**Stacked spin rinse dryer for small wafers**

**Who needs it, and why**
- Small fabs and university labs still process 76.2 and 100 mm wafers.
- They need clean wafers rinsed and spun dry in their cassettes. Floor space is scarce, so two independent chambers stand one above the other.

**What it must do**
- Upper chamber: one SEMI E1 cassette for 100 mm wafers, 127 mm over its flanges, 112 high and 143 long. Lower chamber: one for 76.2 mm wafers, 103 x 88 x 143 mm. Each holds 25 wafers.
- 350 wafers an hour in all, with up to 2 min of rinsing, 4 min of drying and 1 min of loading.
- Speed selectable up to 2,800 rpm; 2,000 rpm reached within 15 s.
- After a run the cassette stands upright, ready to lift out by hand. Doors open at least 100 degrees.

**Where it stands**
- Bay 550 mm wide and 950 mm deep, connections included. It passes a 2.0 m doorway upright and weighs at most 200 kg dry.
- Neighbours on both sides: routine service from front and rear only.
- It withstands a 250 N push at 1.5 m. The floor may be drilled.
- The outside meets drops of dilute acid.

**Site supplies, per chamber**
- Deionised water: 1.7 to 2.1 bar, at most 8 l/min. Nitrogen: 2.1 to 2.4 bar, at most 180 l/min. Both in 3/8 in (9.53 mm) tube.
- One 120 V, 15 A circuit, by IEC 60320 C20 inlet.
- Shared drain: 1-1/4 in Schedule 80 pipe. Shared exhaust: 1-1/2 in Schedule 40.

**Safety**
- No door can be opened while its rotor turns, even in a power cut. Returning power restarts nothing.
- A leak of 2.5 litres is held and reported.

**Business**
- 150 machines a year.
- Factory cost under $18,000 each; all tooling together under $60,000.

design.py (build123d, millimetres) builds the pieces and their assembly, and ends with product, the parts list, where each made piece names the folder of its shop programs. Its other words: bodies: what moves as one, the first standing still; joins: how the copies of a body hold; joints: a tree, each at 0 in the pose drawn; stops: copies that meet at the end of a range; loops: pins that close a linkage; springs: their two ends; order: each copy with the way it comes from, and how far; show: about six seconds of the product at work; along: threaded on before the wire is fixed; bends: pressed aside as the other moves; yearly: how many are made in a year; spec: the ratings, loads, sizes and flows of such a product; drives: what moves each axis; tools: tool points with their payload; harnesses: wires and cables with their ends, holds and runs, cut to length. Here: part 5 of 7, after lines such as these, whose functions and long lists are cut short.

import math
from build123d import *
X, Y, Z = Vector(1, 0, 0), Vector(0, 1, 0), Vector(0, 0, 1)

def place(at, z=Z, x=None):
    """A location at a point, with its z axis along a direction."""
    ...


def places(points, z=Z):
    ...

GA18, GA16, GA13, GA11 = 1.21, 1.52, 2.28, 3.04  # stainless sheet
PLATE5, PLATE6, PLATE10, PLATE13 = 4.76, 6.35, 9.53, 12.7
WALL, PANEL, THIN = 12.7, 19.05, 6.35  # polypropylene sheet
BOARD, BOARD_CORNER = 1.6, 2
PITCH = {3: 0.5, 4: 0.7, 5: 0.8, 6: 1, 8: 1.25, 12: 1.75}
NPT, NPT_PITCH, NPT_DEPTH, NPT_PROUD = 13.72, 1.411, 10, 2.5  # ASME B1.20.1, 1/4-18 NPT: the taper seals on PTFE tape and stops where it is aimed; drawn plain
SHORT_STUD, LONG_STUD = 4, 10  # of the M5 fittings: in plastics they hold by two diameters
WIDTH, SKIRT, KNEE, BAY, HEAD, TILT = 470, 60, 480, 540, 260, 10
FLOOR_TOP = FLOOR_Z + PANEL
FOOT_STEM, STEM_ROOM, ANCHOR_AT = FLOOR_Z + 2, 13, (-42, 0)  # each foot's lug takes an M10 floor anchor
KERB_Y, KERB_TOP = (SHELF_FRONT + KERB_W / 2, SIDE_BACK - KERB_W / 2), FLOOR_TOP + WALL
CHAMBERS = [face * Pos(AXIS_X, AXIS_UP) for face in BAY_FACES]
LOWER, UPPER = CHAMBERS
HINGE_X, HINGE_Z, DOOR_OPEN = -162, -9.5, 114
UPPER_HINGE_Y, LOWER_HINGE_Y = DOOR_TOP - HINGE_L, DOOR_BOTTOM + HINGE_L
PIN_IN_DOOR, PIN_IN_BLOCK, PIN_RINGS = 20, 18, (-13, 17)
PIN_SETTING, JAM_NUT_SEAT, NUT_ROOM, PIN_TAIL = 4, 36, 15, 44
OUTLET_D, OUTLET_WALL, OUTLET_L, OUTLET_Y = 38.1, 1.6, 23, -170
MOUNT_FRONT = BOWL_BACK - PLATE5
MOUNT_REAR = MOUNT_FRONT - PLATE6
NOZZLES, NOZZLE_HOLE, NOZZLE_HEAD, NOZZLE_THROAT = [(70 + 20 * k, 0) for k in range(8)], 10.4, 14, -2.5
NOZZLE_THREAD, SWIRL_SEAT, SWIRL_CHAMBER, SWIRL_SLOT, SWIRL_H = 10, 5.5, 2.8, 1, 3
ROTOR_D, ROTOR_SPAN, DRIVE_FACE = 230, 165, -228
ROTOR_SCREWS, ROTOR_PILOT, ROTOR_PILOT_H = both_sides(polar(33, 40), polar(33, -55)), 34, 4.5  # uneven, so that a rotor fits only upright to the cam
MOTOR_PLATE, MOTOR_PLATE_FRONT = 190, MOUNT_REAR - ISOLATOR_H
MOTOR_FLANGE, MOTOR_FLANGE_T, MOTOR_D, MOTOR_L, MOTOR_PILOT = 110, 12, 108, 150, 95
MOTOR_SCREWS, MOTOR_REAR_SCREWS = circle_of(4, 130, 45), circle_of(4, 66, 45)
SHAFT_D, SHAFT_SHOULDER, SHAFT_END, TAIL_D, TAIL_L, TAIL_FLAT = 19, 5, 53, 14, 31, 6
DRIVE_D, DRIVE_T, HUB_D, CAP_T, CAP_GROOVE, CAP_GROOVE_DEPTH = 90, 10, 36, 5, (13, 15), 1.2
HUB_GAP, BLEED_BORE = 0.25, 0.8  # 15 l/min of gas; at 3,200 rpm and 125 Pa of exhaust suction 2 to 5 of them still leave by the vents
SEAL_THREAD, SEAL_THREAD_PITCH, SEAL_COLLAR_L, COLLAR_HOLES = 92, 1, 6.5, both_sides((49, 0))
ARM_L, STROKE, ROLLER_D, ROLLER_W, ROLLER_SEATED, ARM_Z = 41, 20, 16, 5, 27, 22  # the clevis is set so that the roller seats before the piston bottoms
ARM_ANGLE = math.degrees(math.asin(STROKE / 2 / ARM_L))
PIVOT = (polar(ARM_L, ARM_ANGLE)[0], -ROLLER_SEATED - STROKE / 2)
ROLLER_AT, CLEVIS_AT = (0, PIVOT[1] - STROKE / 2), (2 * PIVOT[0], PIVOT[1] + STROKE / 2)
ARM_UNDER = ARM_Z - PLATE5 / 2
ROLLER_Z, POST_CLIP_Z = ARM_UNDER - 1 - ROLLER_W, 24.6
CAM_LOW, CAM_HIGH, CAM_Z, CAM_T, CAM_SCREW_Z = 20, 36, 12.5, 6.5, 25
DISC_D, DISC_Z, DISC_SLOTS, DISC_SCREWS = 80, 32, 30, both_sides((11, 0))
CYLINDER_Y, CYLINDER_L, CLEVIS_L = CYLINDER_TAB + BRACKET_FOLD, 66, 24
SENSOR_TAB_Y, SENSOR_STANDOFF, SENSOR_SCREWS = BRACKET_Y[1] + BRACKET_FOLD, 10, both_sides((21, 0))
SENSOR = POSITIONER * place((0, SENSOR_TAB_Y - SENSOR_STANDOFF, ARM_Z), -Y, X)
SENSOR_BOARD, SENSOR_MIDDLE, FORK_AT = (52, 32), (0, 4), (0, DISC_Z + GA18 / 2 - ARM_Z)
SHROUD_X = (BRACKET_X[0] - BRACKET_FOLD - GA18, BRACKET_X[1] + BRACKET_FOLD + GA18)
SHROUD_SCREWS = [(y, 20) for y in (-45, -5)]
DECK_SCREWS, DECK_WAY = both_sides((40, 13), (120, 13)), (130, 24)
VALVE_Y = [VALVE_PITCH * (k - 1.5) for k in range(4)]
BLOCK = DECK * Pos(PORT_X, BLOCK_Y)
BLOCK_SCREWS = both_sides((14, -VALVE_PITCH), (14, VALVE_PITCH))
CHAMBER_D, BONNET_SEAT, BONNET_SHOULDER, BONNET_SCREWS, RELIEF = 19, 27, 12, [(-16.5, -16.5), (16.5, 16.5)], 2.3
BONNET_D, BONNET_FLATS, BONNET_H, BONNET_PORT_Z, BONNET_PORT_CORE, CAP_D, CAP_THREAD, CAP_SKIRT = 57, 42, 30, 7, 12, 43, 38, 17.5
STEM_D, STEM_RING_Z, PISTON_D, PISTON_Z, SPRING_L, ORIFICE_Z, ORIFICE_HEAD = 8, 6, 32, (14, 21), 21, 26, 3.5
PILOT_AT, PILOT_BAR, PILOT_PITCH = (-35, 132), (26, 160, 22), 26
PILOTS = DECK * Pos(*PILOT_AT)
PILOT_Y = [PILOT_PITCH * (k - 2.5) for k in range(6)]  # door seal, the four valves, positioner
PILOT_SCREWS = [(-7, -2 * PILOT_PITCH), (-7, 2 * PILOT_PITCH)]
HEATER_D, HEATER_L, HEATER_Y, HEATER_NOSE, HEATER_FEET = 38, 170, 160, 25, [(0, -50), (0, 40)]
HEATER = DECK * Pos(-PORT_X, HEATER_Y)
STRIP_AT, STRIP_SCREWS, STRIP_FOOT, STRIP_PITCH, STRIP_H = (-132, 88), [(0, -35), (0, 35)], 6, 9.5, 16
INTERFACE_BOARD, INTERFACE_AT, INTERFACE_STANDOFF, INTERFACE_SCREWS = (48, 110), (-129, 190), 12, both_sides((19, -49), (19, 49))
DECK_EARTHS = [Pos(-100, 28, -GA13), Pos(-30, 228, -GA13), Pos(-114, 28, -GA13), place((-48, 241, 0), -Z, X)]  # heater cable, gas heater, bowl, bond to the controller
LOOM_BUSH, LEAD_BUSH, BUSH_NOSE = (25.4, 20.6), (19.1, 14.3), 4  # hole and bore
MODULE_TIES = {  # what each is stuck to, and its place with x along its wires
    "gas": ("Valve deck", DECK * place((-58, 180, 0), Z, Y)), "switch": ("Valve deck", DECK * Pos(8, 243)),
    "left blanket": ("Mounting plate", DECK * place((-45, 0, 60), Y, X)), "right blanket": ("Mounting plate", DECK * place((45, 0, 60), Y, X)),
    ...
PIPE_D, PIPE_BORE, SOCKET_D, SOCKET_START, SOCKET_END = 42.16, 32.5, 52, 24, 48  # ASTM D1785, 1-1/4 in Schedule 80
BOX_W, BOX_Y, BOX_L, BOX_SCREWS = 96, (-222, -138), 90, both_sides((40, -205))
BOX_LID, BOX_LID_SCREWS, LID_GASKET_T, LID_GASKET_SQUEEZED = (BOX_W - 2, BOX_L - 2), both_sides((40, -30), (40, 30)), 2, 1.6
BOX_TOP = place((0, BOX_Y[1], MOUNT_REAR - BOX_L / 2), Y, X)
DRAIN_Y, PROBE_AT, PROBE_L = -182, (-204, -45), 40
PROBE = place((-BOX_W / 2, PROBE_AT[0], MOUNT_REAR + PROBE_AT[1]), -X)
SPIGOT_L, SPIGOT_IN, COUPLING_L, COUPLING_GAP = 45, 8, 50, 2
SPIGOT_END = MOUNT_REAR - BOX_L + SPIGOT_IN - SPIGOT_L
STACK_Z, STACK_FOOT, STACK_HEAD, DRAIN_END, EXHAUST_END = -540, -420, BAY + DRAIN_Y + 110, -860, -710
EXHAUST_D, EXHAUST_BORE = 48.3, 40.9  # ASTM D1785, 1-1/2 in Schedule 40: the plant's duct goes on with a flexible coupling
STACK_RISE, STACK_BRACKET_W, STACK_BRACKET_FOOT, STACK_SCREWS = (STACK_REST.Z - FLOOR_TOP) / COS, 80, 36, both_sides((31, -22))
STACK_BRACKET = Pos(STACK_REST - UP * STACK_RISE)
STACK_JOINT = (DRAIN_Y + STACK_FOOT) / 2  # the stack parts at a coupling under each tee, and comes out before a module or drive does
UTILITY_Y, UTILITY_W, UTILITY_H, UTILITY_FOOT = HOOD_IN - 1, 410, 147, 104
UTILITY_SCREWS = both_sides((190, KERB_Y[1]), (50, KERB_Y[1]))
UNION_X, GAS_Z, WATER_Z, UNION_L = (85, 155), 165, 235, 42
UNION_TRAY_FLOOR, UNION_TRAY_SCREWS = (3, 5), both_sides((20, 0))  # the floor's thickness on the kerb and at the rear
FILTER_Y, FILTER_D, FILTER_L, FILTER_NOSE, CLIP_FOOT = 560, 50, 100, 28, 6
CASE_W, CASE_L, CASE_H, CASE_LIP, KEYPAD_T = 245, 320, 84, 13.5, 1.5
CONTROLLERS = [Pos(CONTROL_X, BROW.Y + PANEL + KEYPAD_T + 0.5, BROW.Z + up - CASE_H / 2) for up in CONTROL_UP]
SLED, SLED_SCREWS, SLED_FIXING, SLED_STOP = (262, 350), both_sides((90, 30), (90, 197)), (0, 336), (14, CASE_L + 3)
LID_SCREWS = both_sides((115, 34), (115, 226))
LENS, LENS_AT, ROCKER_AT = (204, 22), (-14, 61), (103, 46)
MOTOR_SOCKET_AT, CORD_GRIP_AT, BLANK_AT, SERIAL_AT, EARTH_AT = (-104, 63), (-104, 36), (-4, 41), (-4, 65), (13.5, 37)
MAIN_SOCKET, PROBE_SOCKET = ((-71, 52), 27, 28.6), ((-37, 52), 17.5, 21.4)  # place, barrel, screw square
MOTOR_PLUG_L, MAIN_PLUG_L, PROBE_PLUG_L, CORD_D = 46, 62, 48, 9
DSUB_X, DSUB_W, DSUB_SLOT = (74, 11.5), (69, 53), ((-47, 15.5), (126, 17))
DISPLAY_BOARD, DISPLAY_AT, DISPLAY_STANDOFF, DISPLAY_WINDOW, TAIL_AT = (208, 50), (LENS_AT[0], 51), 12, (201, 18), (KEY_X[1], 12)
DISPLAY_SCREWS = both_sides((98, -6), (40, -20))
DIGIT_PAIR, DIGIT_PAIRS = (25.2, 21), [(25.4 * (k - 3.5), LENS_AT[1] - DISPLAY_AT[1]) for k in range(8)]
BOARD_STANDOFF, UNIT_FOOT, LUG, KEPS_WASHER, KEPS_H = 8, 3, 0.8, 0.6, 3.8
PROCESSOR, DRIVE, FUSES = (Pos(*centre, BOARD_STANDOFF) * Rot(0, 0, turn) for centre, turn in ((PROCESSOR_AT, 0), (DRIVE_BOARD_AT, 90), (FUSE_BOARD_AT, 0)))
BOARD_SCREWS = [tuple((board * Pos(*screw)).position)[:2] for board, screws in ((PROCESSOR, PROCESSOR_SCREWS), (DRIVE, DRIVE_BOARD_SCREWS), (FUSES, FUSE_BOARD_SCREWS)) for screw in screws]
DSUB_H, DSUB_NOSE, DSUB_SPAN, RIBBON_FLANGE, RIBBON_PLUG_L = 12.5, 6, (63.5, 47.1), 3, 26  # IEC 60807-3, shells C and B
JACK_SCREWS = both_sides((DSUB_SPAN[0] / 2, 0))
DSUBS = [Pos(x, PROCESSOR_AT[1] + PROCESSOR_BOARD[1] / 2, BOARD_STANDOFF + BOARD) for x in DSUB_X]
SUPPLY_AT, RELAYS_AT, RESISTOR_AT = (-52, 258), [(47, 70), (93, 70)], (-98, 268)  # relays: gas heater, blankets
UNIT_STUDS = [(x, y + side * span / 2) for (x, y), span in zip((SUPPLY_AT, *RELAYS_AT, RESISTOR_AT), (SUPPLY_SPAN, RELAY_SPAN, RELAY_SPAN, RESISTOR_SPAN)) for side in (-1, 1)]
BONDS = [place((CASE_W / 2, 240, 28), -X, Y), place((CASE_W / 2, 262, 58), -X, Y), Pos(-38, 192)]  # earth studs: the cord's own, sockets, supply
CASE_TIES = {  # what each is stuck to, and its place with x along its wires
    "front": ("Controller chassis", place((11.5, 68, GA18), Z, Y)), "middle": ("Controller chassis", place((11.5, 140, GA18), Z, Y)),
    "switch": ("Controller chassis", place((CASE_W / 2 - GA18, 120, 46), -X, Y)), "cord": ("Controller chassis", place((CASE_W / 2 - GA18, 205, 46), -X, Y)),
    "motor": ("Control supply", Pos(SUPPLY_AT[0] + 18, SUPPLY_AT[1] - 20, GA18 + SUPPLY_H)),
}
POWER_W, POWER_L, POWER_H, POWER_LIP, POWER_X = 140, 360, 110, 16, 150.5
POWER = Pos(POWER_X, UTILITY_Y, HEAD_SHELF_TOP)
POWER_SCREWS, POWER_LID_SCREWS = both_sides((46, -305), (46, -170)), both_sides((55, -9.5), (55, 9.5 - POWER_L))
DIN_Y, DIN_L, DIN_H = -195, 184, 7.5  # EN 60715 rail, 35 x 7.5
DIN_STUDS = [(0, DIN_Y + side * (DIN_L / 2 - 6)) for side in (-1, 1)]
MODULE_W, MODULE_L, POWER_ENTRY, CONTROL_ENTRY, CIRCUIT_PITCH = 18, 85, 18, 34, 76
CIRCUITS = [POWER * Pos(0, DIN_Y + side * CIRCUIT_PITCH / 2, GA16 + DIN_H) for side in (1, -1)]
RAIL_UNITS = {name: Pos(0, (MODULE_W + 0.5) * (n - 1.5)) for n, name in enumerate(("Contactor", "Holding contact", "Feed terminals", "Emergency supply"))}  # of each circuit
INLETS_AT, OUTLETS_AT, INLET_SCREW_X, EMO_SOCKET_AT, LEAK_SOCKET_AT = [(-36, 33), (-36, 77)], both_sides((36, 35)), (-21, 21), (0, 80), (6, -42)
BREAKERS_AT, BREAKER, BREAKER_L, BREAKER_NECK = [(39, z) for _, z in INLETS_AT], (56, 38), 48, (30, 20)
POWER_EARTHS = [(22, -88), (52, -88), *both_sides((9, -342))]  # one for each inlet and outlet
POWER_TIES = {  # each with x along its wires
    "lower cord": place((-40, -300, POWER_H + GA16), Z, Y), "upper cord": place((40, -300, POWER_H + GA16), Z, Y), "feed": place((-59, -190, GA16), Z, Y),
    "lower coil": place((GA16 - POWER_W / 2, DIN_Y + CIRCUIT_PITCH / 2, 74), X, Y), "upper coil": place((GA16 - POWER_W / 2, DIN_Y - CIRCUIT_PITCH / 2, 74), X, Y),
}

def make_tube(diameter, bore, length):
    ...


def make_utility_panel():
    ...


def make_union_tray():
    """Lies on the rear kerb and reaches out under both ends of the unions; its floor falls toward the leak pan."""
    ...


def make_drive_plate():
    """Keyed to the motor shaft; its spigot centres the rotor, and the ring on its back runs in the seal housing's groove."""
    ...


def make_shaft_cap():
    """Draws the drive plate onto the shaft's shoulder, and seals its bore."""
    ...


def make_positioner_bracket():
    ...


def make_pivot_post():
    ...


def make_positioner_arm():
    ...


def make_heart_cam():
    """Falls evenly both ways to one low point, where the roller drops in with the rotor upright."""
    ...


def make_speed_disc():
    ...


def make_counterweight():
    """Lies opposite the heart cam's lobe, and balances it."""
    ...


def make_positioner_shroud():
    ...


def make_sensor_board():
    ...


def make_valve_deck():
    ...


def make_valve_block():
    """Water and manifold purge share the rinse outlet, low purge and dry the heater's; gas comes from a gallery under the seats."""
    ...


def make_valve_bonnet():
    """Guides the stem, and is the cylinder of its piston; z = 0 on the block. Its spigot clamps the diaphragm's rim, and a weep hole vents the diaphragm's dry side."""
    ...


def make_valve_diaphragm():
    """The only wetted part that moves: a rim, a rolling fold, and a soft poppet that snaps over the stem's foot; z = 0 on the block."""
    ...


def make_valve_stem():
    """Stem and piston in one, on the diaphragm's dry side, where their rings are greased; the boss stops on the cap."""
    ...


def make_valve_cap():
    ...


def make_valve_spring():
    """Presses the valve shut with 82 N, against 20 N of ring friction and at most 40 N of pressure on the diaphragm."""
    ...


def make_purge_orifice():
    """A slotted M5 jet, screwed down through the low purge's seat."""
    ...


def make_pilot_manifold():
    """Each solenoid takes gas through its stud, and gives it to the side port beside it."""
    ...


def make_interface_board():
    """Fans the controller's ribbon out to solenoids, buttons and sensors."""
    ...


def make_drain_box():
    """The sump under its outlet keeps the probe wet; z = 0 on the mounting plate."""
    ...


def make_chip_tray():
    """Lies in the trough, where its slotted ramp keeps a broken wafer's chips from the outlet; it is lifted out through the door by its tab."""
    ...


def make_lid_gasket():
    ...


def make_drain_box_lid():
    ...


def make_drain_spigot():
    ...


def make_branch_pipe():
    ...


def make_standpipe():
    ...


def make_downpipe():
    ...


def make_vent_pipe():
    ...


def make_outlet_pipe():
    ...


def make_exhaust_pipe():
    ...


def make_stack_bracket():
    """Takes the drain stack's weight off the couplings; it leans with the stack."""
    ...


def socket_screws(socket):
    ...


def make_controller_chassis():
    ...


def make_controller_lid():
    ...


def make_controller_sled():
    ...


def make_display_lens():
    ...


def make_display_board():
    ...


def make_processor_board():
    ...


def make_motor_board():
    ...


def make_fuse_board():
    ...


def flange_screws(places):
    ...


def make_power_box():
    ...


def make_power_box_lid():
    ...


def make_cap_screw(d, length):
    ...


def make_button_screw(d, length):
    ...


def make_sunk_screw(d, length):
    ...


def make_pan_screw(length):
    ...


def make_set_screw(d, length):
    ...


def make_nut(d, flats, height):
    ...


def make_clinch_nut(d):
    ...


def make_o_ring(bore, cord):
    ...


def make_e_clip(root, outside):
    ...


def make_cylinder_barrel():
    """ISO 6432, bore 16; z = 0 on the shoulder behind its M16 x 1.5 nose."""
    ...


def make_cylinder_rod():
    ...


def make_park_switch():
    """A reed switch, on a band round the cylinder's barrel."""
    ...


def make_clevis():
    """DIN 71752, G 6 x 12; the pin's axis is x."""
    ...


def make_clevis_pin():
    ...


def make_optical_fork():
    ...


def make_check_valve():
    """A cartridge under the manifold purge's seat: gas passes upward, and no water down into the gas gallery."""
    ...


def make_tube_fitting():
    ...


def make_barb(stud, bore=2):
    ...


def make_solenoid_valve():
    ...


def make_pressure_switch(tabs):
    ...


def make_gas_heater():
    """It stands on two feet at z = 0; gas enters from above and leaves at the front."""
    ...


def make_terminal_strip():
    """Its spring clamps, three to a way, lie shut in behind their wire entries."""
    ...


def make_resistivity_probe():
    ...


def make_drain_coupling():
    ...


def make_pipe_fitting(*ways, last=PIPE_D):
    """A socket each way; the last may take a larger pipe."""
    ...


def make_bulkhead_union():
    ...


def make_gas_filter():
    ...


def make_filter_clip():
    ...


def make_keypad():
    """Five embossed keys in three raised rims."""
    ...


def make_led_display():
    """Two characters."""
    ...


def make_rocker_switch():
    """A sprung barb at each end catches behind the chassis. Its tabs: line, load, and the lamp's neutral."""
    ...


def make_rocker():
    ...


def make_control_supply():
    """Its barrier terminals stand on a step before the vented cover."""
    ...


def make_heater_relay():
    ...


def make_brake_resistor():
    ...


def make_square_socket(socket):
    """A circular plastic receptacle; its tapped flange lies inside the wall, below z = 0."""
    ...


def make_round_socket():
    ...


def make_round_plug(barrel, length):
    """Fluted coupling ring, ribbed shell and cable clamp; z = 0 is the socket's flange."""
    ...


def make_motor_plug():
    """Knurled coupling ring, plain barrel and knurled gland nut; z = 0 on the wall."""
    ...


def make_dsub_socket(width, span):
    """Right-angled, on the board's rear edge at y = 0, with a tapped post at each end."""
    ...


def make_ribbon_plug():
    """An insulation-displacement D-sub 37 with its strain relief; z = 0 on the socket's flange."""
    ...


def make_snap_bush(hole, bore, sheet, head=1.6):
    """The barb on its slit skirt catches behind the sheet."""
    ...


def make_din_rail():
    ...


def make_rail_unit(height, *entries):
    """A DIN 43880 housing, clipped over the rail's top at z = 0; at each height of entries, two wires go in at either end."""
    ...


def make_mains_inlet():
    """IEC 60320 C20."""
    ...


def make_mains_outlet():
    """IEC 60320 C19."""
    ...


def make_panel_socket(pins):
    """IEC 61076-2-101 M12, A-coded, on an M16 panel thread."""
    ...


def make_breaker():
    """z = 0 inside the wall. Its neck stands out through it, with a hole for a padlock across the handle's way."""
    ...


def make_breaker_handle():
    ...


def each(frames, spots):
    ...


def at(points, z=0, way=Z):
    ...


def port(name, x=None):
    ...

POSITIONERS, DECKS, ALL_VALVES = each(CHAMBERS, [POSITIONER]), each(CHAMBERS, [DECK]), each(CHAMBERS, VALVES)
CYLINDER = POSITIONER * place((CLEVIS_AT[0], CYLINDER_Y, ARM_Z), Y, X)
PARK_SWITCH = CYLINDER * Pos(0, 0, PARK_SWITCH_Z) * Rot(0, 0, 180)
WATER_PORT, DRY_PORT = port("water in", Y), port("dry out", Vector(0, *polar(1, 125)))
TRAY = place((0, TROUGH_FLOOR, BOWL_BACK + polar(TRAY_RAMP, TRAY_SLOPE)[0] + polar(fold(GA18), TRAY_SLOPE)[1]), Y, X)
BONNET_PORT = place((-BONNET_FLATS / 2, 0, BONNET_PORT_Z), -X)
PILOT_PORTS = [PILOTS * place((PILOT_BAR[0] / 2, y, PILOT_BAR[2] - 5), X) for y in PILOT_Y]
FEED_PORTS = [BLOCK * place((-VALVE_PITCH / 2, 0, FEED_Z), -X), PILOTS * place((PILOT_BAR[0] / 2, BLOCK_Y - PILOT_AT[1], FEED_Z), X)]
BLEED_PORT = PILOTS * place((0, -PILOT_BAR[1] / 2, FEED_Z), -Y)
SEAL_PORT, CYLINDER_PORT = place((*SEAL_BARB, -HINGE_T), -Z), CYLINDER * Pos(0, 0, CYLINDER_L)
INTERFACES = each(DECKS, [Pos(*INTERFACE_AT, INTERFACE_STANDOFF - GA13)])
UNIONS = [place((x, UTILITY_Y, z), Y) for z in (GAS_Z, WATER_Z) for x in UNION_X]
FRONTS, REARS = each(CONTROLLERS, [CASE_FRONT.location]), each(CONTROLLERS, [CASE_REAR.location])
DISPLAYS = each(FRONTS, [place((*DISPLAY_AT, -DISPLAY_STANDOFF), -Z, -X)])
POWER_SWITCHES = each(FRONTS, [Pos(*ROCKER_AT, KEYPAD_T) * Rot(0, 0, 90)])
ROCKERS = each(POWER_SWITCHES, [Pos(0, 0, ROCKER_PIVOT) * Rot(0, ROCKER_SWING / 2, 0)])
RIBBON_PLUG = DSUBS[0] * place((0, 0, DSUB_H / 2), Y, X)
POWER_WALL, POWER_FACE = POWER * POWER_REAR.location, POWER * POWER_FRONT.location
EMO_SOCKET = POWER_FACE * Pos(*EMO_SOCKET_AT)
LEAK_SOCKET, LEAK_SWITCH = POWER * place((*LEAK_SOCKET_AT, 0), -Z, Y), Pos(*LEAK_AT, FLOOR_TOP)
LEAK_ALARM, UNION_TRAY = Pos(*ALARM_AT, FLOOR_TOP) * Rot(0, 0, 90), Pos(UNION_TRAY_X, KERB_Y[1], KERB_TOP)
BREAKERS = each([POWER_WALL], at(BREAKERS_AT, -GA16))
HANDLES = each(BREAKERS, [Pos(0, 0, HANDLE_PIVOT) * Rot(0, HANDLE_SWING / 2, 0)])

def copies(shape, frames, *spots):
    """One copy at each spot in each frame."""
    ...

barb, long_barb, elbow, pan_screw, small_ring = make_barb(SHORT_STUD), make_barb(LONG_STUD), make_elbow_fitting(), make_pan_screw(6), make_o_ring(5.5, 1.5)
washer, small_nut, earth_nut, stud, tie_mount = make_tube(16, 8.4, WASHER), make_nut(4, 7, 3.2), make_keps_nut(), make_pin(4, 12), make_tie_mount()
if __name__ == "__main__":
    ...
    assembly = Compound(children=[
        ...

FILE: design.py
        *copies(make_drive_plate(), CHAMBERS, Pos(0, 0, DRIVE_FACE)),  # Drive plate
        *copies(make_o_ring(26, 1.5), CHAMBERS, Pos(0, 0, DRIVE_FACE + ROTOR_PILOT_H + 0.6)),  # Cap O-ring
        *copies(make_shaft_cap(), CHAMBERS, Pos(0, 0, DRIVE_FACE + ROTOR_PILOT_H)),  # Shaft cap
        *copies(make_sunk_screw(6, 25), CHAMBERS, Pos(0, 0, DRIVE_FACE + ROTOR_PILOT_H + CAP_T)),  # Shaft screw

        *copies(make_positioner_bracket(), POSITIONERS),  # Positioner bracket
        *copies(make_pivot_post(), POSITIONERS, Pos(*PIVOT)),  # Pivot post
        *copies(make_button_screw(5, 10), POSITIONERS, *at(MOTOR_REAR_SCREWS, GA11)),  # Bracket screw
        *copies(make_heart_cam(), POSITIONERS),  # Heart cam
        *copies(make_set_screw(5, 8), POSITIONERS, place((0, -TAIL_FLAT - 8, CAM_SCREW_Z), -Y)),  # Cam screw
        *copies(make_speed_disc(), POSITIONERS, Pos(0, 0, DISC_Z)),  # Speed disc
        *copies(make_counterweight(), POSITIONERS, Pos(0, 0, DISC_Z + GA18)),  # Counterweight
        *copies(make_pan_screw(12), POSITIONERS, *at(DISC_SCREWS, DISC_Z + GA18 + PLATE6)),  # Disc screw
        *copies(make_positioner_arm(), POSITIONERS, Pos(*PIVOT, ARM_UNDER) * Rot(0, 0, ARM_ANGLE)),  # Positioner arm
        *copies(make_e_clip(6, 12), POSITIONERS, Pos(*PIVOT, POST_CLIP_Z) * Rot(0, 0, 90)),  # Pivot clip
        *copies(make_tube(10, 5.3, 1), POSITIONERS, Pos(*ROLLER_AT, ROLLER_Z + ROLLER_W)),  # Roller washer
        *copies(make_tube(8.5, 5, ROLLER_W), POSITIONERS, Pos(*ROLLER_AT, ROLLER_Z)),  # Roller inner ring
        *copies(make_tube(ROLLER_D, 8.6, ROLLER_W), POSITIONERS, Pos(*ROLLER_AT, ROLLER_Z)),  # Roller outer ring
        *copies(make_cap_screw(5, 12), POSITIONERS, *at([ROLLER_AT], ROLLER_Z, -Z)),  # Roller screw
        *copies(make_cylinder_barrel(), CHAMBERS, CYLINDER),  # Cylinder barrel
        *copies(make_cylinder_rod(), CHAMBERS, CYLINDER),  # Cylinder rod
        *copies(make_nut(16, 24, 8), CHAMBERS, CYLINDER * Pos(0, 0, -GA11 - 8)),  # Cylinder nut
        *copies(barb, CHAMBERS, CYLINDER_PORT),  # Cylinder barb
        *copies(make_park_switch(), CHAMBERS, PARK_SWITCH),  # Park switch
        *copies(make_nut(6, 10, 3.2), POSITIONERS, place((CLEVIS_AT[0], CLEVIS_AT[1] + CLEVIS_L, ARM_Z), Y)),  # Clevis nut
        *copies(make_clevis(), POSITIONERS, place((*CLEVIS_AT, ARM_Z), Y, Z)),  # Clevis
        *copies(make_clevis_pin(), POSITIONERS, Pos(*CLEVIS_AT, ARM_Z + 6)),  # Clevis pin
        *copies(make_e_clip(5, 11), POSITIONERS, Pos(*CLEVIS_AT, ARM_Z - 6.82) * Rot(0, 0, 90)),  # Clevis clip
        *copies(make_tube(4.2, 3, SENSOR_STANDOFF), each(CHAMBERS, [SENSOR]), *at(SENSOR_SCREWS, -SENSOR_STANDOFF)),  # Sensor standoff
        *copies(make_sensor_board(), CHAMBERS, SENSOR),  # Sensor board
        *copies(make_optical_fork(), CHAMBERS, SENSOR * Pos(*FORK_AT, BOARD)),  # Optical fork
        *copies(pan_screw, each(CHAMBERS, [SENSOR]), *at(SENSOR_SCREWS, BOARD)),  # Sensor screw
        *copies(make_positioner_shroud(), POSITIONERS),  # Positioner shroud
        *copies(make_button_screw(4, 6), POSITIONERS, *[place((x, y, z), way) for x, way in zip(SHROUD_X, (-X, X)) for y, z in SHROUD_SCREWS]),  # Shroud screw

        *copies(make_valve_deck(), DECKS),  # Valve deck
        *copies(make_button_screw(6, 8), DECKS, *places([(x, GA13, z) for x, z in DECK_SCREWS], Y)),  # Deck screw
        *copies(make_valve_block(), CHAMBERS, BLOCK),  # Valve block
        *copies(make_button_screw(5, 12), each(CHAMBERS, [BLOCK]), *at(BLOCK_SCREWS, -GA13, -Z)),  # Block screw
        *copies(make_purge_orifice(), CHAMBERS, BLOCK * Pos(0, VALVE_Y[2], ORIFICE_Z)),  # Purge orifice
        *copies(make_check_valve(), CHAMBERS, BLOCK * Pos(0, VALVE_Y[1], ORIFICE_Z)),  # Check valve
        *copies(make_valve_bonnet(), ALL_VALVES),  # Valve bonnet
        *copies(make_valve_diaphragm(), ALL_VALVES),  # Valve diaphragm
        *copies(make_cap_screw(4, 20), ALL_VALVES, *at(BONNET_SCREWS, BONNET_SHOULDER)),  # Bonnet screw
        *copies(make_valve_stem(), ALL_VALVES),  # Valve stem
        *copies(small_ring, ALL_VALVES, Pos(0, 0, STEM_RING_Z)),  # Stem O-ring
        *copies(make_o_ring(28, 2), ALL_VALVES, Pos(0, 0, sum(PISTON_Z) / 2)),  # Piston O-ring
        *copies(make_valve_spring(), ALL_VALVES, Pos(0, 0, PISTON_Z[1])),  # Valve spring
        *copies(make_valve_cap(), ALL_VALVES),  # Valve cap
        *copies(long_barb, ALL_VALVES, BONNET_PORT),  # Bonnet barb
        *copies(make_tube_fitting(), CHAMBERS, port("rinse out"), port("gas in")),  # Block fitting
        *copies(elbow, CHAMBERS, WATER_PORT),  # Water elbow
        *copies(elbow, CHAMBERS, DRY_PORT),  # Gas elbow
        *copies(make_pressure_switch(tabs=True), CHAMBERS, port("supply switch")),  # Supply pressure switch
        *copies(make_pressure_switch(tabs=False), CHAMBERS, port("heater switch")),  # Heater pressure switch
        *copies(make_pilot_manifold(), CHAMBERS, PILOTS),  # Pilot manifold
        *copies(make_button_screw(4, 10), each(CHAMBERS, [PILOTS]), *at(PILOT_SCREWS, -GA13, -Z)),  # Pilot screw
        *copies(make_solenoid_valve(), each(CHAMBERS, [PILOTS]), *[Pos(0, y, PILOT_BAR[2]) for y in PILOT_Y]),  # Solenoid valve
        *copies(barb, CHAMBERS, *PILOT_PORTS),  # Pilot barb
        *copies(long_barb, CHAMBERS, *FEED_PORTS),  # Feed barb
        *copies(make_barb(SHORT_STUD, BLEED_BORE), CHAMBERS, BLEED_PORT),  # Bleed restrictor
        *copies(make_gas_heater(), CHAMBERS, HEATER),  # Gas heater
        *copies(make_button_screw(5, 12), each(CHAMBERS, [HEATER]), *at(HEATER_FEET, -GA13, -Z)),  # Heater screw
        *copies(make_terminal_strip(), DECKS, Pos(*STRIP_AT)),  # Terminal strip
        *copies(make_clinch_nut(4), each(DECKS, [Pos(*STRIP_AT)]), *at(STRIP_SCREWS, -GA13, -Z)),  # Strip nut
        *copies(make_button_screw(4, 12), each(DECKS, [Pos(*STRIP_AT)]), *at(STRIP_SCREWS, STRIP_FOOT)),  # Strip screw
        *copies(make_tube(4.2, 3, INTERFACE_STANDOFF), INTERFACES, *at(INTERFACE_SCREWS, -INTERFACE_STANDOFF)),  # Interface standoff
        *copies(make_interface_board(), INTERFACES),  # Interface board
        *copies(pan_screw, INTERFACES, *at(INTERFACE_SCREWS, BOARD)),  # Interface screw
        *copies(stud, DECKS, *DECK_EARTHS),  # Deck earth stud
        *copies(earth_nut, each(DECKS, DECK_EARTHS), Pos(0, 0, GA13 + LUG)),  # Deck earth nut
        *copies(tie_mount, CHAMBERS, *[spot for _, spot in MODULE_TIES.values()]),  # Module tie mount

        *copies(make_drain_box(), CHAMBERS, Pos(0, 0, MOUNT_REAR)),  # Drain box
        *copies(make_chip_tray(), CHAMBERS, TRAY),  # Chip tray
        *copies(make_lid_gasket(), CHAMBERS, BOX_TOP * Pos(0, 0, (LID_GASKET_SQUEEZED - LID_GASKET_T) / 2)),  # Lid gasket
        *copies(make_drain_box_lid(), CHAMBERS, BOX_TOP * Pos(0, 0, LID_GASKET_SQUEEZED)),  # Drain box lid
        *copies(make_button_screw(4, 16), each(CHAMBERS, [BOX_TOP]), *at(BOX_LID_SCREWS, LID_GASKET_SQUEEZED + THIN)),  # Drain lid screw
        *copies(make_drain_spigot(), CHAMBERS, Pos(0, DRAIN_Y, SPIGOT_END)),  # Drain spigot
        *copies(make_o_ring(37.5, 3), CHAMBERS, Pos(0, OUTLET_Y, MOUNT_REAR - 2)),  # Outlet O-ring
        *copies(make_cap_screw(6, 20), CHAMBERS, *at(BOX_SCREWS, MOUNT_FRONT)),  # Drain box screw
        *copies(make_resistivity_probe(), CHAMBERS, PROBE),  # Resistivity probe
        *copies(make_drain_coupling(), CHAMBERS, Pos(0, DRAIN_Y, SPIGOT_END - COUPLING_GAP / 2)),  # Drain coupling
        *copies(make_branch_pipe(), CHAMBERS, Pos(0, DRAIN_Y, STACK_Z + SOCKET_START)),  # Branch pipe
        *copies(make_pipe_fitting(Y, -Y, Z), CHAMBERS, Pos(0, DRAIN_Y, STACK_Z)),  # Drain tee
        LOWER * Pos(0, STACK_FOOT, STACK_Z) * make_pipe_fitting(Y, -Z),  # Drain elbow-1
        LOWER * Pos(0, STACK_HEAD, STACK_Z) * make_pipe_fitting(-Y, -Z, last=EXHAUST_D),  # Exhaust elbow-1
        *copies(make_drain_coupling(), CHAMBERS, place((0, STACK_JOINT, STACK_Z), Y, X)),  # Stack coupling
        LOWER * place((0, DRAIN_Y + SOCKET_START, STACK_Z), Y) * make_standpipe(),  # Standpipe-1
        *copies(make_downpipe(), [LOWER], *places([(0, y, STACK_Z) for y in (STACK_FOOT + SOCKET_START, STACK_JOINT + COUPLING_GAP / 2, BAY + STACK_JOINT + COUPLING_GAP / 2)], Y)),  # Downpipe
        UPPER * place((0, DRAIN_Y + SOCKET_START, STACK_Z), Y) * make_vent_pipe(),  # Vent pipe-1

        LOWER * Pos(0, STACK_FOOT, DRAIN_END) * make_outlet_pipe(),  # Outlet pipe-1
        LOWER * Pos(0, STACK_HEAD, EXHAUST_END) * make_exhaust_pipe(),  # Exhaust pipe-1
        STACK_BRACKET * make_stack_bracket(),  # Stack bracket-1
        *copies(make_button_screw(6, 20), [STACK_BRACKET], *at(STACK_SCREWS, GA13)),  # Stack screw
        Pos(0, UTILITY_Y, KERB_TOP) * make_utility_panel(),  # Utility panel-1
        *copies(make_button_screw(5, 12), at(UTILITY_SCREWS, KERB_TOP + GA13)),  # Utility screw
        UNION_TRAY * make_union_tray(),  # Union tray-1
        *copies(make_button_screw(5, 12), [UNION_TRAY], *at(UNION_TRAY_SCREWS, UNION_TRAY_FLOOR[0])),  # Union tray screw
        *copies(make_bulkhead_union(), UNIONS),  # Bulkhead union
        *copies(make_nut(20, 27, 6), UNIONS, Pos(0, 0, -GA13 - 6)),  # Union nut
        *copies(make_filter_clip(), [Pos(x, FILTER_Y, FLOOR_TOP) for x in UNION_X]),  # Filter clip
        *copies(make_button_screw(5, 20), [Pos(x, FILTER_Y, FLOOR_TOP + CLIP_FOOT) for x in UNION_X]),  # Filter clip screw
        *copies(make_gas_filter(), places([(x, FILTER_Y, GAS_Z) for x in UNION_X], Y)),  # Gas filter

        *copies(make_controller_chassis(), CONTROLLERS),  # Controller chassis
        *copies(make_controller_lid(), CONTROLLERS, Pos(0, 0, CASE_H)),  # Controller lid
        *copies(make_clinch_nut(3), CONTROLLERS, *at(LID_SCREWS, CASE_H - GA18, -Z)),  # Lid nut
        *copies(pan_screw, CONTROLLERS, *at(LID_SCREWS, CASE_H + GA18)),  # Lid screw
        *copies(make_controller_sled(), CONTROLLERS),  # Controller sled
        *copies(make_clinch_nut(4), CONTROLLERS, *at(SLED_SCREWS, GA18)),  # Sled nut
        *copies(make_sunk_screw(4, 10), CONTROLLERS, *at(SLED_SCREWS, -THIN, -Z)),  # Sled screw
        *copies(pan_screw, CONTROLLERS, Pos(*SLED_STOP)),  # Sled stop screw
        *copies(make_sunk_screw(5, 16), CONTROLLERS, Pos(*SLED_FIXING)),  # Controller screw
        *copies(make_keypad(), FRONTS),  # Keypad
        *copies(make_display_lens(), FRONTS, Pos(*LENS_AT)),  # Display lens
        *copies(make_rocker_switch(), POWER_SWITCHES),  # Power switch
        *copies(make_rocker(), ROCKERS),  # Power rocker
        *copies(make_tube(4.2, 3, DISPLAY_STANDOFF), DISPLAYS, *at(DISPLAY_SCREWS, -DISPLAY_STANDOFF)),  # Display standoff
        *copies(make_display_board(), DISPLAYS),  # Display board
        *copies(make_led_display(), DISPLAYS, *[place((x, y, 0), -Z, -X) for x, y in DIGIT_PAIRS]),  # LED display
        *copies(make_cap_screw(3, 6), DISPLAYS, *at(DISPLAY_SCREWS, BOARD)),  # Display screw
        *copies(make_tube(4.2, 3, BOARD_STANDOFF), CONTROLLERS, *at(BOARD_SCREWS)),  # Board standoff
        *copies(make_processor_board(), CONTROLLERS, PROCESSOR),  # Processor board
        *copies(make_dsub_socket(DSUB_W[0], DSUB_SPAN[0]), CONTROLLERS, DSUBS[0]),  # Signal socket
        *copies(make_dsub_socket(DSUB_W[1], DSUB_SPAN[1]), CONTROLLERS, DSUBS[1]),  # Host socket
        *copies(make_ribbon_plug(), CONTROLLERS, RIBBON_PLUG),  # Ribbon plug
        *copies(make_pan_screw(8), each(CONTROLLERS, [RIBBON_PLUG]), *at(JACK_SCREWS, DSUB_NOSE + RIBBON_FLANGE)),  # Jack screw
        *copies(make_motor_board(), CONTROLLERS, DRIVE),  # Motor board
        *copies(make_fuse_board(), CONTROLLERS, FUSES),  # Fuse board
        *copies(pan_screw, CONTROLLERS, *at(BOARD_SCREWS, BOARD_STANDOFF + BOARD)),  # Board screw
        *copies(stud, CONTROLLERS, *at(UNIT_STUDS)),  # Unit stud
        *copies(make_control_supply(), CONTROLLERS, Pos(*SUPPLY_AT, GA18)),  # Control supply
        *copies(make_heater_relay(), CONTROLLERS, *at(RELAYS_AT, GA18)),  # Heater relay
        *copies(make_brake_resistor(), CONTROLLERS, Pos(*RESISTOR_AT, GA18)),  # Brake resistor
        *copies(small_nut, CONTROLLERS, *at(UNIT_STUDS, GA18 + UNIT_FOOT)),  # Unit nut
        *copies(make_square_socket(MAIN_SOCKET), REARS, Pos(*MAIN_SOCKET[0], -GA18)),  # Chamber socket
        *copies(make_square_socket(PROBE_SOCKET), REARS, Pos(*PROBE_SOCKET[0], -GA18)),  # Probe socket
        *copies(pan_screw, REARS, *at(socket_screws(MAIN_SOCKET) + socket_screws(PROBE_SOCKET))),  # Socket screw
        *copies(make_round_socket(), REARS, Pos(*MOTOR_SOCKET_AT)),  # Motor socket
        *copies(make_nut(20, 24, 4), REARS, Pos(*MOTOR_SOCKET_AT, -GA18 - 4)),  # Motor socket nut
        *copies(make_round_plug(MAIN_SOCKET[1], MAIN_PLUG_L), REARS, Pos(*MAIN_SOCKET[0], -GA18)),  # Chamber plug
        *copies(make_round_plug(PROBE_SOCKET[1], PROBE_PLUG_L), REARS, Pos(*PROBE_SOCKET[0], -GA18)),  # Probe plug
        *copies(make_motor_plug(), REARS, Pos(*MOTOR_SOCKET_AT)),  # Motor plug
        *copies(make_snap_bush(14, CORD_D, GA18, 7), REARS, Pos(*CORD_GRIP_AT)),  # Cord grip
        *copies(make_snap_bush(20, 0, GA18, 1.2), REARS, Pos(*BLANK_AT)),  # Blanking plug
        *copies(stud, REARS, Pos(*EARTH_AT, -GA18)),  # Earth stud
        *copies(earth_nut, REARS, Pos(*EARTH_AT, LUG)),  # Earth nut
        *copies(stud, CONTROLLERS, *BONDS),  # Inner earth stud
        *copies(earth_nut, each(CONTROLLERS, BONDS), Pos(0, 0, GA18 + LUG)),  # Inner earth nut
        *copies(tie_mount, CONTROLLERS, *[spot for _, spot in CASE_TIES.values()]),  # Case tie mount

        POWER * make_power_box(),  # Power box-1
        POWER * Pos(0, 0, POWER_H) * make_power_box_lid(),  # Power box lid-1
        *copies(make_clinch_nut(4), [POWER], *at(POWER_LID_SCREWS, POWER_H - GA16, -Z)),  # Power lid nut
        *copies(make_button_screw(4, 8), [POWER], *at(POWER_LID_SCREWS, POWER_H + GA16)),  # Power lid screw
        *copies(make_clinch_nut(5), [POWER], *at(POWER_SCREWS, GA16)),  # Power box nut
        *copies(make_button_screw(5, 20), [POWER], *at(POWER_SCREWS, -WALL, -Z)),  # Power box screw
        *copies(stud, [POWER], *at(DIN_STUDS)),  # Power stud
        *copies(small_nut, [POWER], *at(DIN_STUDS, GA16 + 1)),  # Power nut
        *copies(stud, [POWER], *at(POWER_EARTHS)),  # Power earth stud
        *copies(earth_nut, [POWER], *at(POWER_EARTHS, GA16 + LUG)),  # Power earth nut
        *copies(tie_mount, [POWER], *POWER_TIES.values()),  # Power tie mount
        POWER * Pos(0, DIN_Y, GA16) * make_din_rail(),  # DIN rail-1
        *copies(make_rail_unit(60, POWER_ENTRY, CONTROL_ENTRY), CIRCUITS, RAIL_UNITS["Feed terminals"]),  # Feed terminals
        *copies(make_rail_unit(60, POWER_ENTRY, CONTROL_ENTRY), CIRCUITS, RAIL_UNITS["Contactor"]),  # Contactor
        *copies(make_rail_unit(60, CONTROL_ENTRY), CIRCUITS, RAIL_UNITS["Holding contact"]),  # Holding contact
        *copies(make_rail_unit(55, CONTROL_ENTRY), CIRCUITS, RAIL_UNITS["Emergency supply"]),  # Emergency supply
        *copies(make_mains_inlet(), [POWER_WALL], *at(INLETS_AT)),  # Mains inlet
        *copies(make_clinch_nut(3), [POWER_WALL], *at(flange_screws(INLETS_AT), -GA16, -Z)),  # Inlet nut
        *copies(make_pan_screw(8), [POWER_WALL], *at(flange_screws(INLETS_AT), 3)),  # Inlet screw
        *copies(make_mains_outlet(), [POWER_FACE], *at(OUTLETS_AT)),  # Mains outlet
        *copies(make_clinch_nut(3), [POWER_FACE], *at(flange_screws(OUTLETS_AT), -GA16, -Z)),  # Outlet nut
        *copies(make_pan_screw(8), [POWER_FACE], *at(flange_screws(OUTLETS_AT), 3)),  # Outlet screw
        *copies(make_breaker(), BREAKERS),  # Breaker
        *copies(make_breaker_handle(), HANDLES),  # Breaker handle
        *copies(pan_screw, [POWER_WALL], *at(flange_screws(BREAKERS_AT))),  # Breaker screw
        LEAK_SOCKET * make_panel_socket(8),  # Leak socket-1
        LEAK_SOCKET * Pos(0, 0, -GA16 - 8) * make_nut(16, 24, 8),  # Leak socket nut-1
        EMO_SOCKET * make_panel_socket(4),  # Emergency socket-1
        EMO_SOCKET * Pos(0, 0, -GA16 - 8) * make_nut(16, 24, 8),  # Emergency socket nut-1
    ])


# ---- Pieces
def thread(male, d, start, end, pitch=None):
    start, end = ([0, 0, point] if isinstance(point, (int, float)) else list(point) for point in (start, end))
    return {"male": male, "d": d, "pitch": pitch or PITCH[d], "from": start, "to": end}


def male(d, start, end, pitch=None):
    return [thread(True, d, start, end, pitch)]


def female(d, start, end, pitch=None):
    return [thread(False, d, start, end, pitch)]


def tapped(d, points, start, end, pitch=None):
    return [thread(False, d, (x, y, start), (x, y, end), pitch) for x, y in points]


def made(material, finish, *names, **more):
    return {name: {"folder": name.lower().replace(" ", "_"), "material": material, "finish": finish, **more} for name in names}


def standard(size, *names, finish="stainless steel", material="stainless steel 316"):
    return {name: {"bought": size, "finish": finish, "material": material} for name in names}


def locked(size, *names):
    """Screws that spin or shake have a nylon patch, DIN 267-28."""
    return standard(f"{size} with locking patch", *names)


def clinched(size, *names):
    """Hardened 400-series types, which are harder than the 304 sheet that they are pressed into."""
    return standard(size, *names, material="stainless steel 420")


def o_ring(size, *names):
    return standard(f"ORING {size}", *names, finish="black rubber", material="rubber FKM")


def unit(what, material, finish, grams, threads=None):
    return {"bought": what, "material": material, "finish": finish, "grams": grams, **({"threads": threads} if threads else {})}


WHITE, NATURAL, BLACK, GREY, STEEL, POLISHED = "#f6f6f4 plastic", "#e9e6dc plastic", "black plastic", "#6b6f73 plastic", "stainless steel", "polished stainless steel"
SS304, SS316, SS316L = "stainless steel 304", "stainless steel 316", "stainless steel 316L"
MOTOR = "brushless motor 160 V 373 W 3200 rpm, 110 flange, double shaft, bearings 6205 and 6204"
MOTOR_TORQUE, MOTOR_PEAK, TOP_RPM = 1.1, 3.3, 3200
CYLINDER_UNIT = "air cylinder ISO 6432 16 x 20, single acting, spring return, magnetic piston"
CASTER = "swivel castor 50 mm, M12 stem, 80 kg"
START, STOP = (f"push button 22 mm {colour}, momentary, {contacts} NO 24 V 2 A" for colour, contacts in (("green", 2), ("black", 1)))
EMO_UNIT = "emergency stop button 22 mm, 40 mm mushroom, latching, with guard ring"
ROCKER_UNIT = "snap-in rocker switch 125 V 16 A, lit green"
BREAKER_UNIT = "panel circuit breaker and lockable isolator, 2 pole 240 V 15 A, with 30 mA earth-leakage trip"
LOCK_UNIT = "solenoid door lock 24 V 3 W, spring locked, with bolt contact 24 V 0.5 A and tool release"
NPT_STUD, M5_STUD = male(NPT, NPT_PROUD, 1 - NPT_DEPTH, NPT_PITCH), male(5, 0, -SHORT_STUD)
OPERATOR_THREAD, RING_NUT = male(22, 0, -22, 1), female(22, 0, -19, 1)
ELBOW = unit("flare elbow 3/8 in tube x 1/4 NPT", "PFA", NATURAL, 22, NPT_STUD)
BARB = unit("tube fitting 4 mm x M5", SS316, STEEL, 3, M5_STUD)
LONG_BARB = unit(f"tube fitting 4 mm x M5, stud {LONG_STUD} long", SS316, STEEL, 4, male(5, 0, -LONG_STUD))
TIE_MOUNT = unit("cable tie mount 12.5 x 12.5, self-adhesive", "PA6", NATURAL, 0.3)
KEPS_NUT = unit("keps nut M4 with captive toothed lock washer", SS304, STEEL, 1, female(4, 0, KEPS_H))

PIECES = {
    **made("PP", WHITE, "Left wall", "Right wall", "Floor", "Chamber shelf", "Shelf lip", "Drip block", "Guide rail", "Head shelf", "Controller shelf", "Divider", "Top", "Panel block", "Tie block", "Hood tab", "Tie bar",
           "Base panel", "Lower panel", "Upper panel", "Head panel", "Hood back", "Left hood side", "Right hood side", "Hood top", "Door", "Door plug",
           "Front kerb", "Rear kerb", "Union tray", "Lower cover", "Upper cover", "Head cover", "Upper hinge block", "Controller sled", "Drain box", "Drain box lid", "Drain spigot"),
    **made("PP", WHITE, "Lower hinge block", threads=female(6, (HINGE_X, LOWER_HINGE_Y - PIN_IN_BLOCK - PIN_SETTING, HINGE_Z), (HINGE_X, LOWER_HINGE_Y - JAM_NUT_SEAT, HINGE_Z))),
    **made("acrylic", "#c4161c plastic", "Sign plate"),
    **made("acrylic", "#f4dd2e plastic", "Emergency plate"),
    **made("acrylic", "#4a0a12 plastic", "Display lens"),
    **made("mild steel S235", "dark grey paint", "Foot bar"),
    **made(SS304, STEEL, "Cradle", "Cradle runner", "Mounting plate", "Valve deck", "Utility panel", "Positioner bracket", "Pivot post", "Positioner arm", "Heart cam", "Speed disc", "Counterweight",
           "Stack bracket", "Positioner shroud", "Controller chassis", "Controller lid", "Power box", "Power box lid", "Door pull", "Seal ring"),
    **made(SS316L, POLISHED, "Bowl shell", "Bowl back", "Face plate", "Trough", "Trough end", "Bowl outlet", "Drive plate", "Shaft cap", "Lower rotor plate", "Upper rotor plate",
           "Lower rotor ring", "Upper rotor ring", "Support rod", "Cassette guide", "Guide lug", "Retaining rod", "Lower retainer", "Upper retainer", "Chip tray"),
    **made(SS316, STEEL, "Upper hinge pin"),
    **made(SS316, STEEL, "Lower hinge pin", threads=male(6, -PIN_TAIL, -PIN_IN_BLOCK - 2)),
    **made(SS304, STEEL, "Valve spring"),
    **made("aluminium 6061-T6", "aluminium", "Motor plate", "Pilot manifold"),
    **made("PC", "clear", "Window"),
    **made("rubber FKM", "#efe9d8 rubber", "Door seal", "Bowl seal", "Valve diaphragm"),
    **made("silicone", "#efe9d8 rubber", "Manifold gasket", "Lid gasket"),
    **made("PFA", "#d5d9de plastic", "Rod sleeve", "Rod cap"),
    **made("acetal (POM)", WHITE, "Valve stem"),
    **made("PVDF", NATURAL, "Swirl insert", "Valve block"),
    **made("PVDF", NATURAL, "Seal housing", threads=male(SEAL_THREAD, *(MOUNT_FRONT - MOTOR_PLATE_FRONT + z for z in (1.6, SEAL_COLLAR_L)), SEAL_THREAD_PITCH)),
    **made("PVDF", NATURAL, "Seal collar", threads=female(SEAL_THREAD, 0, SEAL_COLLAR_L, SEAL_THREAD_PITCH)),
    **made("PVDF", NATURAL, "Purge orifice", threads=male(5, -LONG_STUD, -1.6)),
    **made("PVDF", NATURAL, "Spray manifold", threads=tapped(NOZZLE_THREAD, NOZZLES, 0, 10, 1)),
    **made("PVDF", NATURAL, "Nozzle", "Gas nozzle", threads=male(NOZZLE_THREAD, 2, 14, 1)),
    **made("PVDF", NATURAL, "Valve bonnet", threads=male(CAP_THREAD, BONNET_SHOULDER + RELIEF, BONNET_H, 1.5)),
    **made("PVDF", NATURAL, "Valve cap", threads=female(CAP_THREAD, CAP_SKIRT, BONNET_H - RELIEF, 1.5)),
    **made("PVC", GREY, "Branch pipe", "Standpipe", "Downpipe", "Vent pipe", "Outlet pipe", "Exhaust pipe"),
    **made("FR4", "green plastic", "Sensor board", "Interface board", "Display board", "Processor board", "Motor board", "Fuse board"),
    **standard("ISO7380 M6x30", "Panel screw"),
    **standard("ISO7380 M6x25", "Hood screw", "Tie bar screw", "Rail screw"),
    **standard("ISO7380 M6x20", "Stack screw"),
    **locked("ISO7380 M6x16", "Rotor screw"),
    **standard("ISO7380 M6x12", "Face screw"),
    **standard("ISO7380 M6x8", "Deck screw"),
    **standard("ISO7380 M5x20", "Filter clip screw", "Power box screw", "Cover screw"),
    **standard("ISO7380 M5x12", "Block screw", "Heater screw", "Utility screw", "Union tray screw"),
    **locked("ISO7380 M5x10", "Bracket screw"),
    **standard("ISO7380 M4x16", "Drain lid screw"),
    **standard("ISO7380 M4x12", "Pull screw", "Strip screw", "Leak switch screw", "Leak alarm screw"),
    **standard("ISO7380 M4x10", "Pilot screw"),
    **standard("ISO7380 M4x8", "Power lid screw"),
    **locked("ISO7380 M4x8", "Door lock screw"),
    **locked("ISO7380 M4x6", "Shroud screw"),
    **standard("ISO4762 M8x40", "Cradle bolt"),
    **standard("ISO4762 M8x30", "Foot bar screw"),
    **locked("ISO4762 M8x20", "Motor screw"),
    **locked("ISO4762 M8x16", "Mount screw"),
    **standard("ISO4762 M6x20", "Drain box screw"),
    **standard("ISO4762 M5x25", "Hinge screw"),
    **locked("ISO4762 M5x16", "Housing screw"),
    **locked("ISO4762 M5x12", "Roller screw"),
    **standard("ISO4762 M4x25", "Window screw"),
    **standard("ISO4762 M4x20", "Bonnet screw"),
    **standard("ISO4762 M3x6", "Display screw"),
    **standard("ISO10642 M5x16", "Controller screw"),
    **locked("ISO10642 M4x12", "Retainer screw"),
    **standard("ISO10642 M4x10", "Sled screw"),
    **locked("ISO7045 M3x12", "Disc screw"),
    **standard("ISO7045 M3x10", "Sign screw"),
    **standard("ISO7045 M3x8", "Door switch screw", "Jack screw", "Ribbon clamp screw", "Inlet screw", "Outlet screw"),
    **standard("ISO7045 M3x6", "Sensor screw", "Lid screw", "Board screw", "Socket screw", "Interface screw", "Breaker screw", "Sled stop screw"),
    **locked("ISO4026 M5x8", "Cam screw"),
    **standard("ISO7040 M8", "Bowl nut", "Shelf nut"),
    **standard("ISO10511 M4", "Seal nut"),
    **standard("ISO4032 M4", "Unit nut", "Power nut"),
    **standard("ISO4035 M6", "Jam nut", "Clevis nut"),
    **standard("ISO4035 M12", "Foot nut"),
    **standard("ISO4035 M16x1.5", "Cylinder nut", "Emergency socket nut", "Leak socket nut"),
    **standard("ISO7089 M8", "Cradle washer", "Bowl washer"),
    **standard("ISO7089 M5", "Roller washer"),
    **clinched("CLINCH M6", "Cradle nut"),
    **clinched("CLINCH M5", "Power box nut"),
    **clinched("CLINCH M4", "Sled nut", "Power lid nut", "Strip nut"),
    **clinched("CLINCH M3", "Lid nut", "Inlet nut", "Outlet nut"),
    **clinched("STANDOFF M3x8", "Board standoff"),
    **clinched("STANDOFF M3x10", "Sensor standoff"),
    **clinched("STANDOFF M3x12", "Display standoff", "Interface standoff"),
    **clinched("STUD M4x12", "Unit stud", "Earth stud", "Inner earth stud", "Power stud", "Power earth stud", "Deck earth stud"),
    **standard("DIN6799 6", "Pivot clip"),
    **standard("DIN6799 5", "Clevis clip"),
    **o_ring("5.5x1.5", "Window O-ring", "Hinge O-ring", "Stem O-ring"),
    **o_ring("28x2", "Piston O-ring"),
    **o_ring("26x1.5", "Cap O-ring"),
    **o_ring("37.5x3", "Outlet O-ring"),
    "Roller inner ring": {"bought": "BEARING 625"},
    "Roller outer ring": {"bought": "BEARING 625"},
    "Door magnet": {"bought": "MAGNET 8x4"},
    "Power switch": unit(ROCKER_UNIT, "PA6 V0", BLACK, 4),
    "Power rocker": unit(ROCKER_UNIT, "PC", "#12603c plastic", 1),
    "Screw cap": unit("domed hole plug for a 12 mm hole", "LDPE", WHITE, 0.7),
    **dict.fromkeys(("Earth nut", "Inner earth nut", "Power earth nut", "Deck earth nut", "Bowl earth nut", "Thermostat nut"), KEPS_NUT),
    "Levelling foot": unit("bolt-down levelling foot M12, 50 mm swivel pad with anchor lug", SS304, STEEL, 280, male(12, 24, FOOT_STEM)),
    **dict.fromkeys(("Foot bar washer", "Shelf washer"), unit("bonded sealing washer for M8, 16 x 1.6", SS316, STEEL, 2)),
    "Leak switch": unit("float leak switch, 2 NC 24 V 0.5 A, trips at 5 mm, with leads", "PP", GREY, 30),
    "Leak alarm": unit("battery leak alarm with float and 85 dB sounder, trips at 5 mm, with low-battery signal", "PP", GREY, 35),
    "Caster fork": unit(CASTER, "mild steel S235", "zinc steel", 260, male(12, 0, 12)),
    "Caster wheel": unit(CASTER, "PA6", BLACK, 85),
    "Emergency body": unit(EMO_UNIT, "PA6", "#5a2a2c plastic", 30, OPERATOR_THREAD),
    "Emergency mushroom": unit(EMO_UNIT, "PA6", "#c8102e plastic", 15),
    "Emergency contacts": unit("contact block 2 NC 24 V 6 A with ring nut", "PA6", BLACK, 30, RING_NUT),
    "Start body": unit(START, "zinc", "#77797b paint", 30, OPERATOR_THREAD),
    "Start button": unit(START, "PA6", "#0b6b47 plastic", 4),
    "Stop body": unit(STOP, "zinc", "#77797b paint", 30, OPERATOR_THREAD),
    "Stop button": unit(STOP, "PA6", "#2b2b2d plastic", 4),
    "Button contacts": unit("contact block 1 NO 24 V 2 A with ring nut", "PA6", BLACK, 25, RING_NUT),
    "Start contacts": unit("contact block 2 NO 24 V 2 A with ring nut", "PA6", BLACK, 30, RING_NUT),
    "Bowl stud": unit("weld stud ISO 13918 PT M8 x 20", SS316L, STEEL, 8, male(8, 2, 20)),
    "Seal stud": unit("weld stud ISO 13918 PT M4 x 12", SS316L, STEEL, 1, male(4, 2, 12)),
    "Thermostat stud": unit("weld stud ISO 13918 PT M4 x 8", SS316L, STEEL, 1, male(4, 2, 8)),
    "Bowl earth stud": unit("weld stud ISO 13918 M4 x 12", SS316L, STEEL, 1, male(4, LUG, 12)),
    "Loom bush": unit(f"snap-in cable bush for a {LOOM_BUSH[0]} mm hole in {PLATE6} mm plate", "PA6", BLACK, 2),
    "Lead bush": unit(f"snap-in cable bush for a {LEAD_BUSH[0]} mm hole in {PLATE6} mm plate", "PA6", BLACK, 1.5),
    "Deck bush": unit(f"snap-in cable bush for a {LEAD_BUSH[0]} mm hole in {GA13} mm sheet", "PA6", BLACK, 1),
    "Blanket heater": unit("silicone blanket heater 120 V 290 W, 152 x 197, self-adhesive, with four holes", "silicone", "#b5482a rubber", 70),
    "Thermostat": unit("disc thermostat 70 C, normally closed, 250 V 10 A, with steel mounting flange", "bakelite", BLACK, 5),
    "Thermal cut-out": unit("disc thermal cut-out 95 C, manual reset, 250 V 10 A, with steel mounting flange", "bakelite", BLACK, 6),
    "Door switch": unit("reed interlock switch 24 V 0.5 A, flanged", "PA6", BLACK, 8),
    "Door lock": unit(LOCK_UNIT, "PA6-GF30", BLACK, 110),
    "Lock bolt": unit(LOCK_UNIT, "stainless steel 430", STEEL, 17),
    "Door striker": unit("striker pin for the door lock, M6 stud", SS316, STEEL, 14, male(6, 0, 12)),
    "Door stop": unit("screw-in rest button 10 x 6.35, M4 stud with locking patch", "acetal (POM)", WHITE, 1, male(4, 0, -4)),
    "Motor case": unit(MOTOR, "aluminium 6061-T6", "black paint", 5450, tapped(5, MOTOR_REAR_SCREWS, -MOTOR_L, 10 - MOTOR_L)),
    "Motor shaft": unit(MOTOR, "stainless steel 420", STEEL, 750, female(6, SHAFT_END, SHAFT_END - 16)),
    "Shaft screw": unit("countersunk sealing screw M6 x 25, FKM ring under its head, with locking patch", SS316, STEEL, 6, male(6, -5, -25)),
    "Shaft key": unit("parallel key DIN 6885 A 6 x 6 x 32", SS316, STEEL, 9),
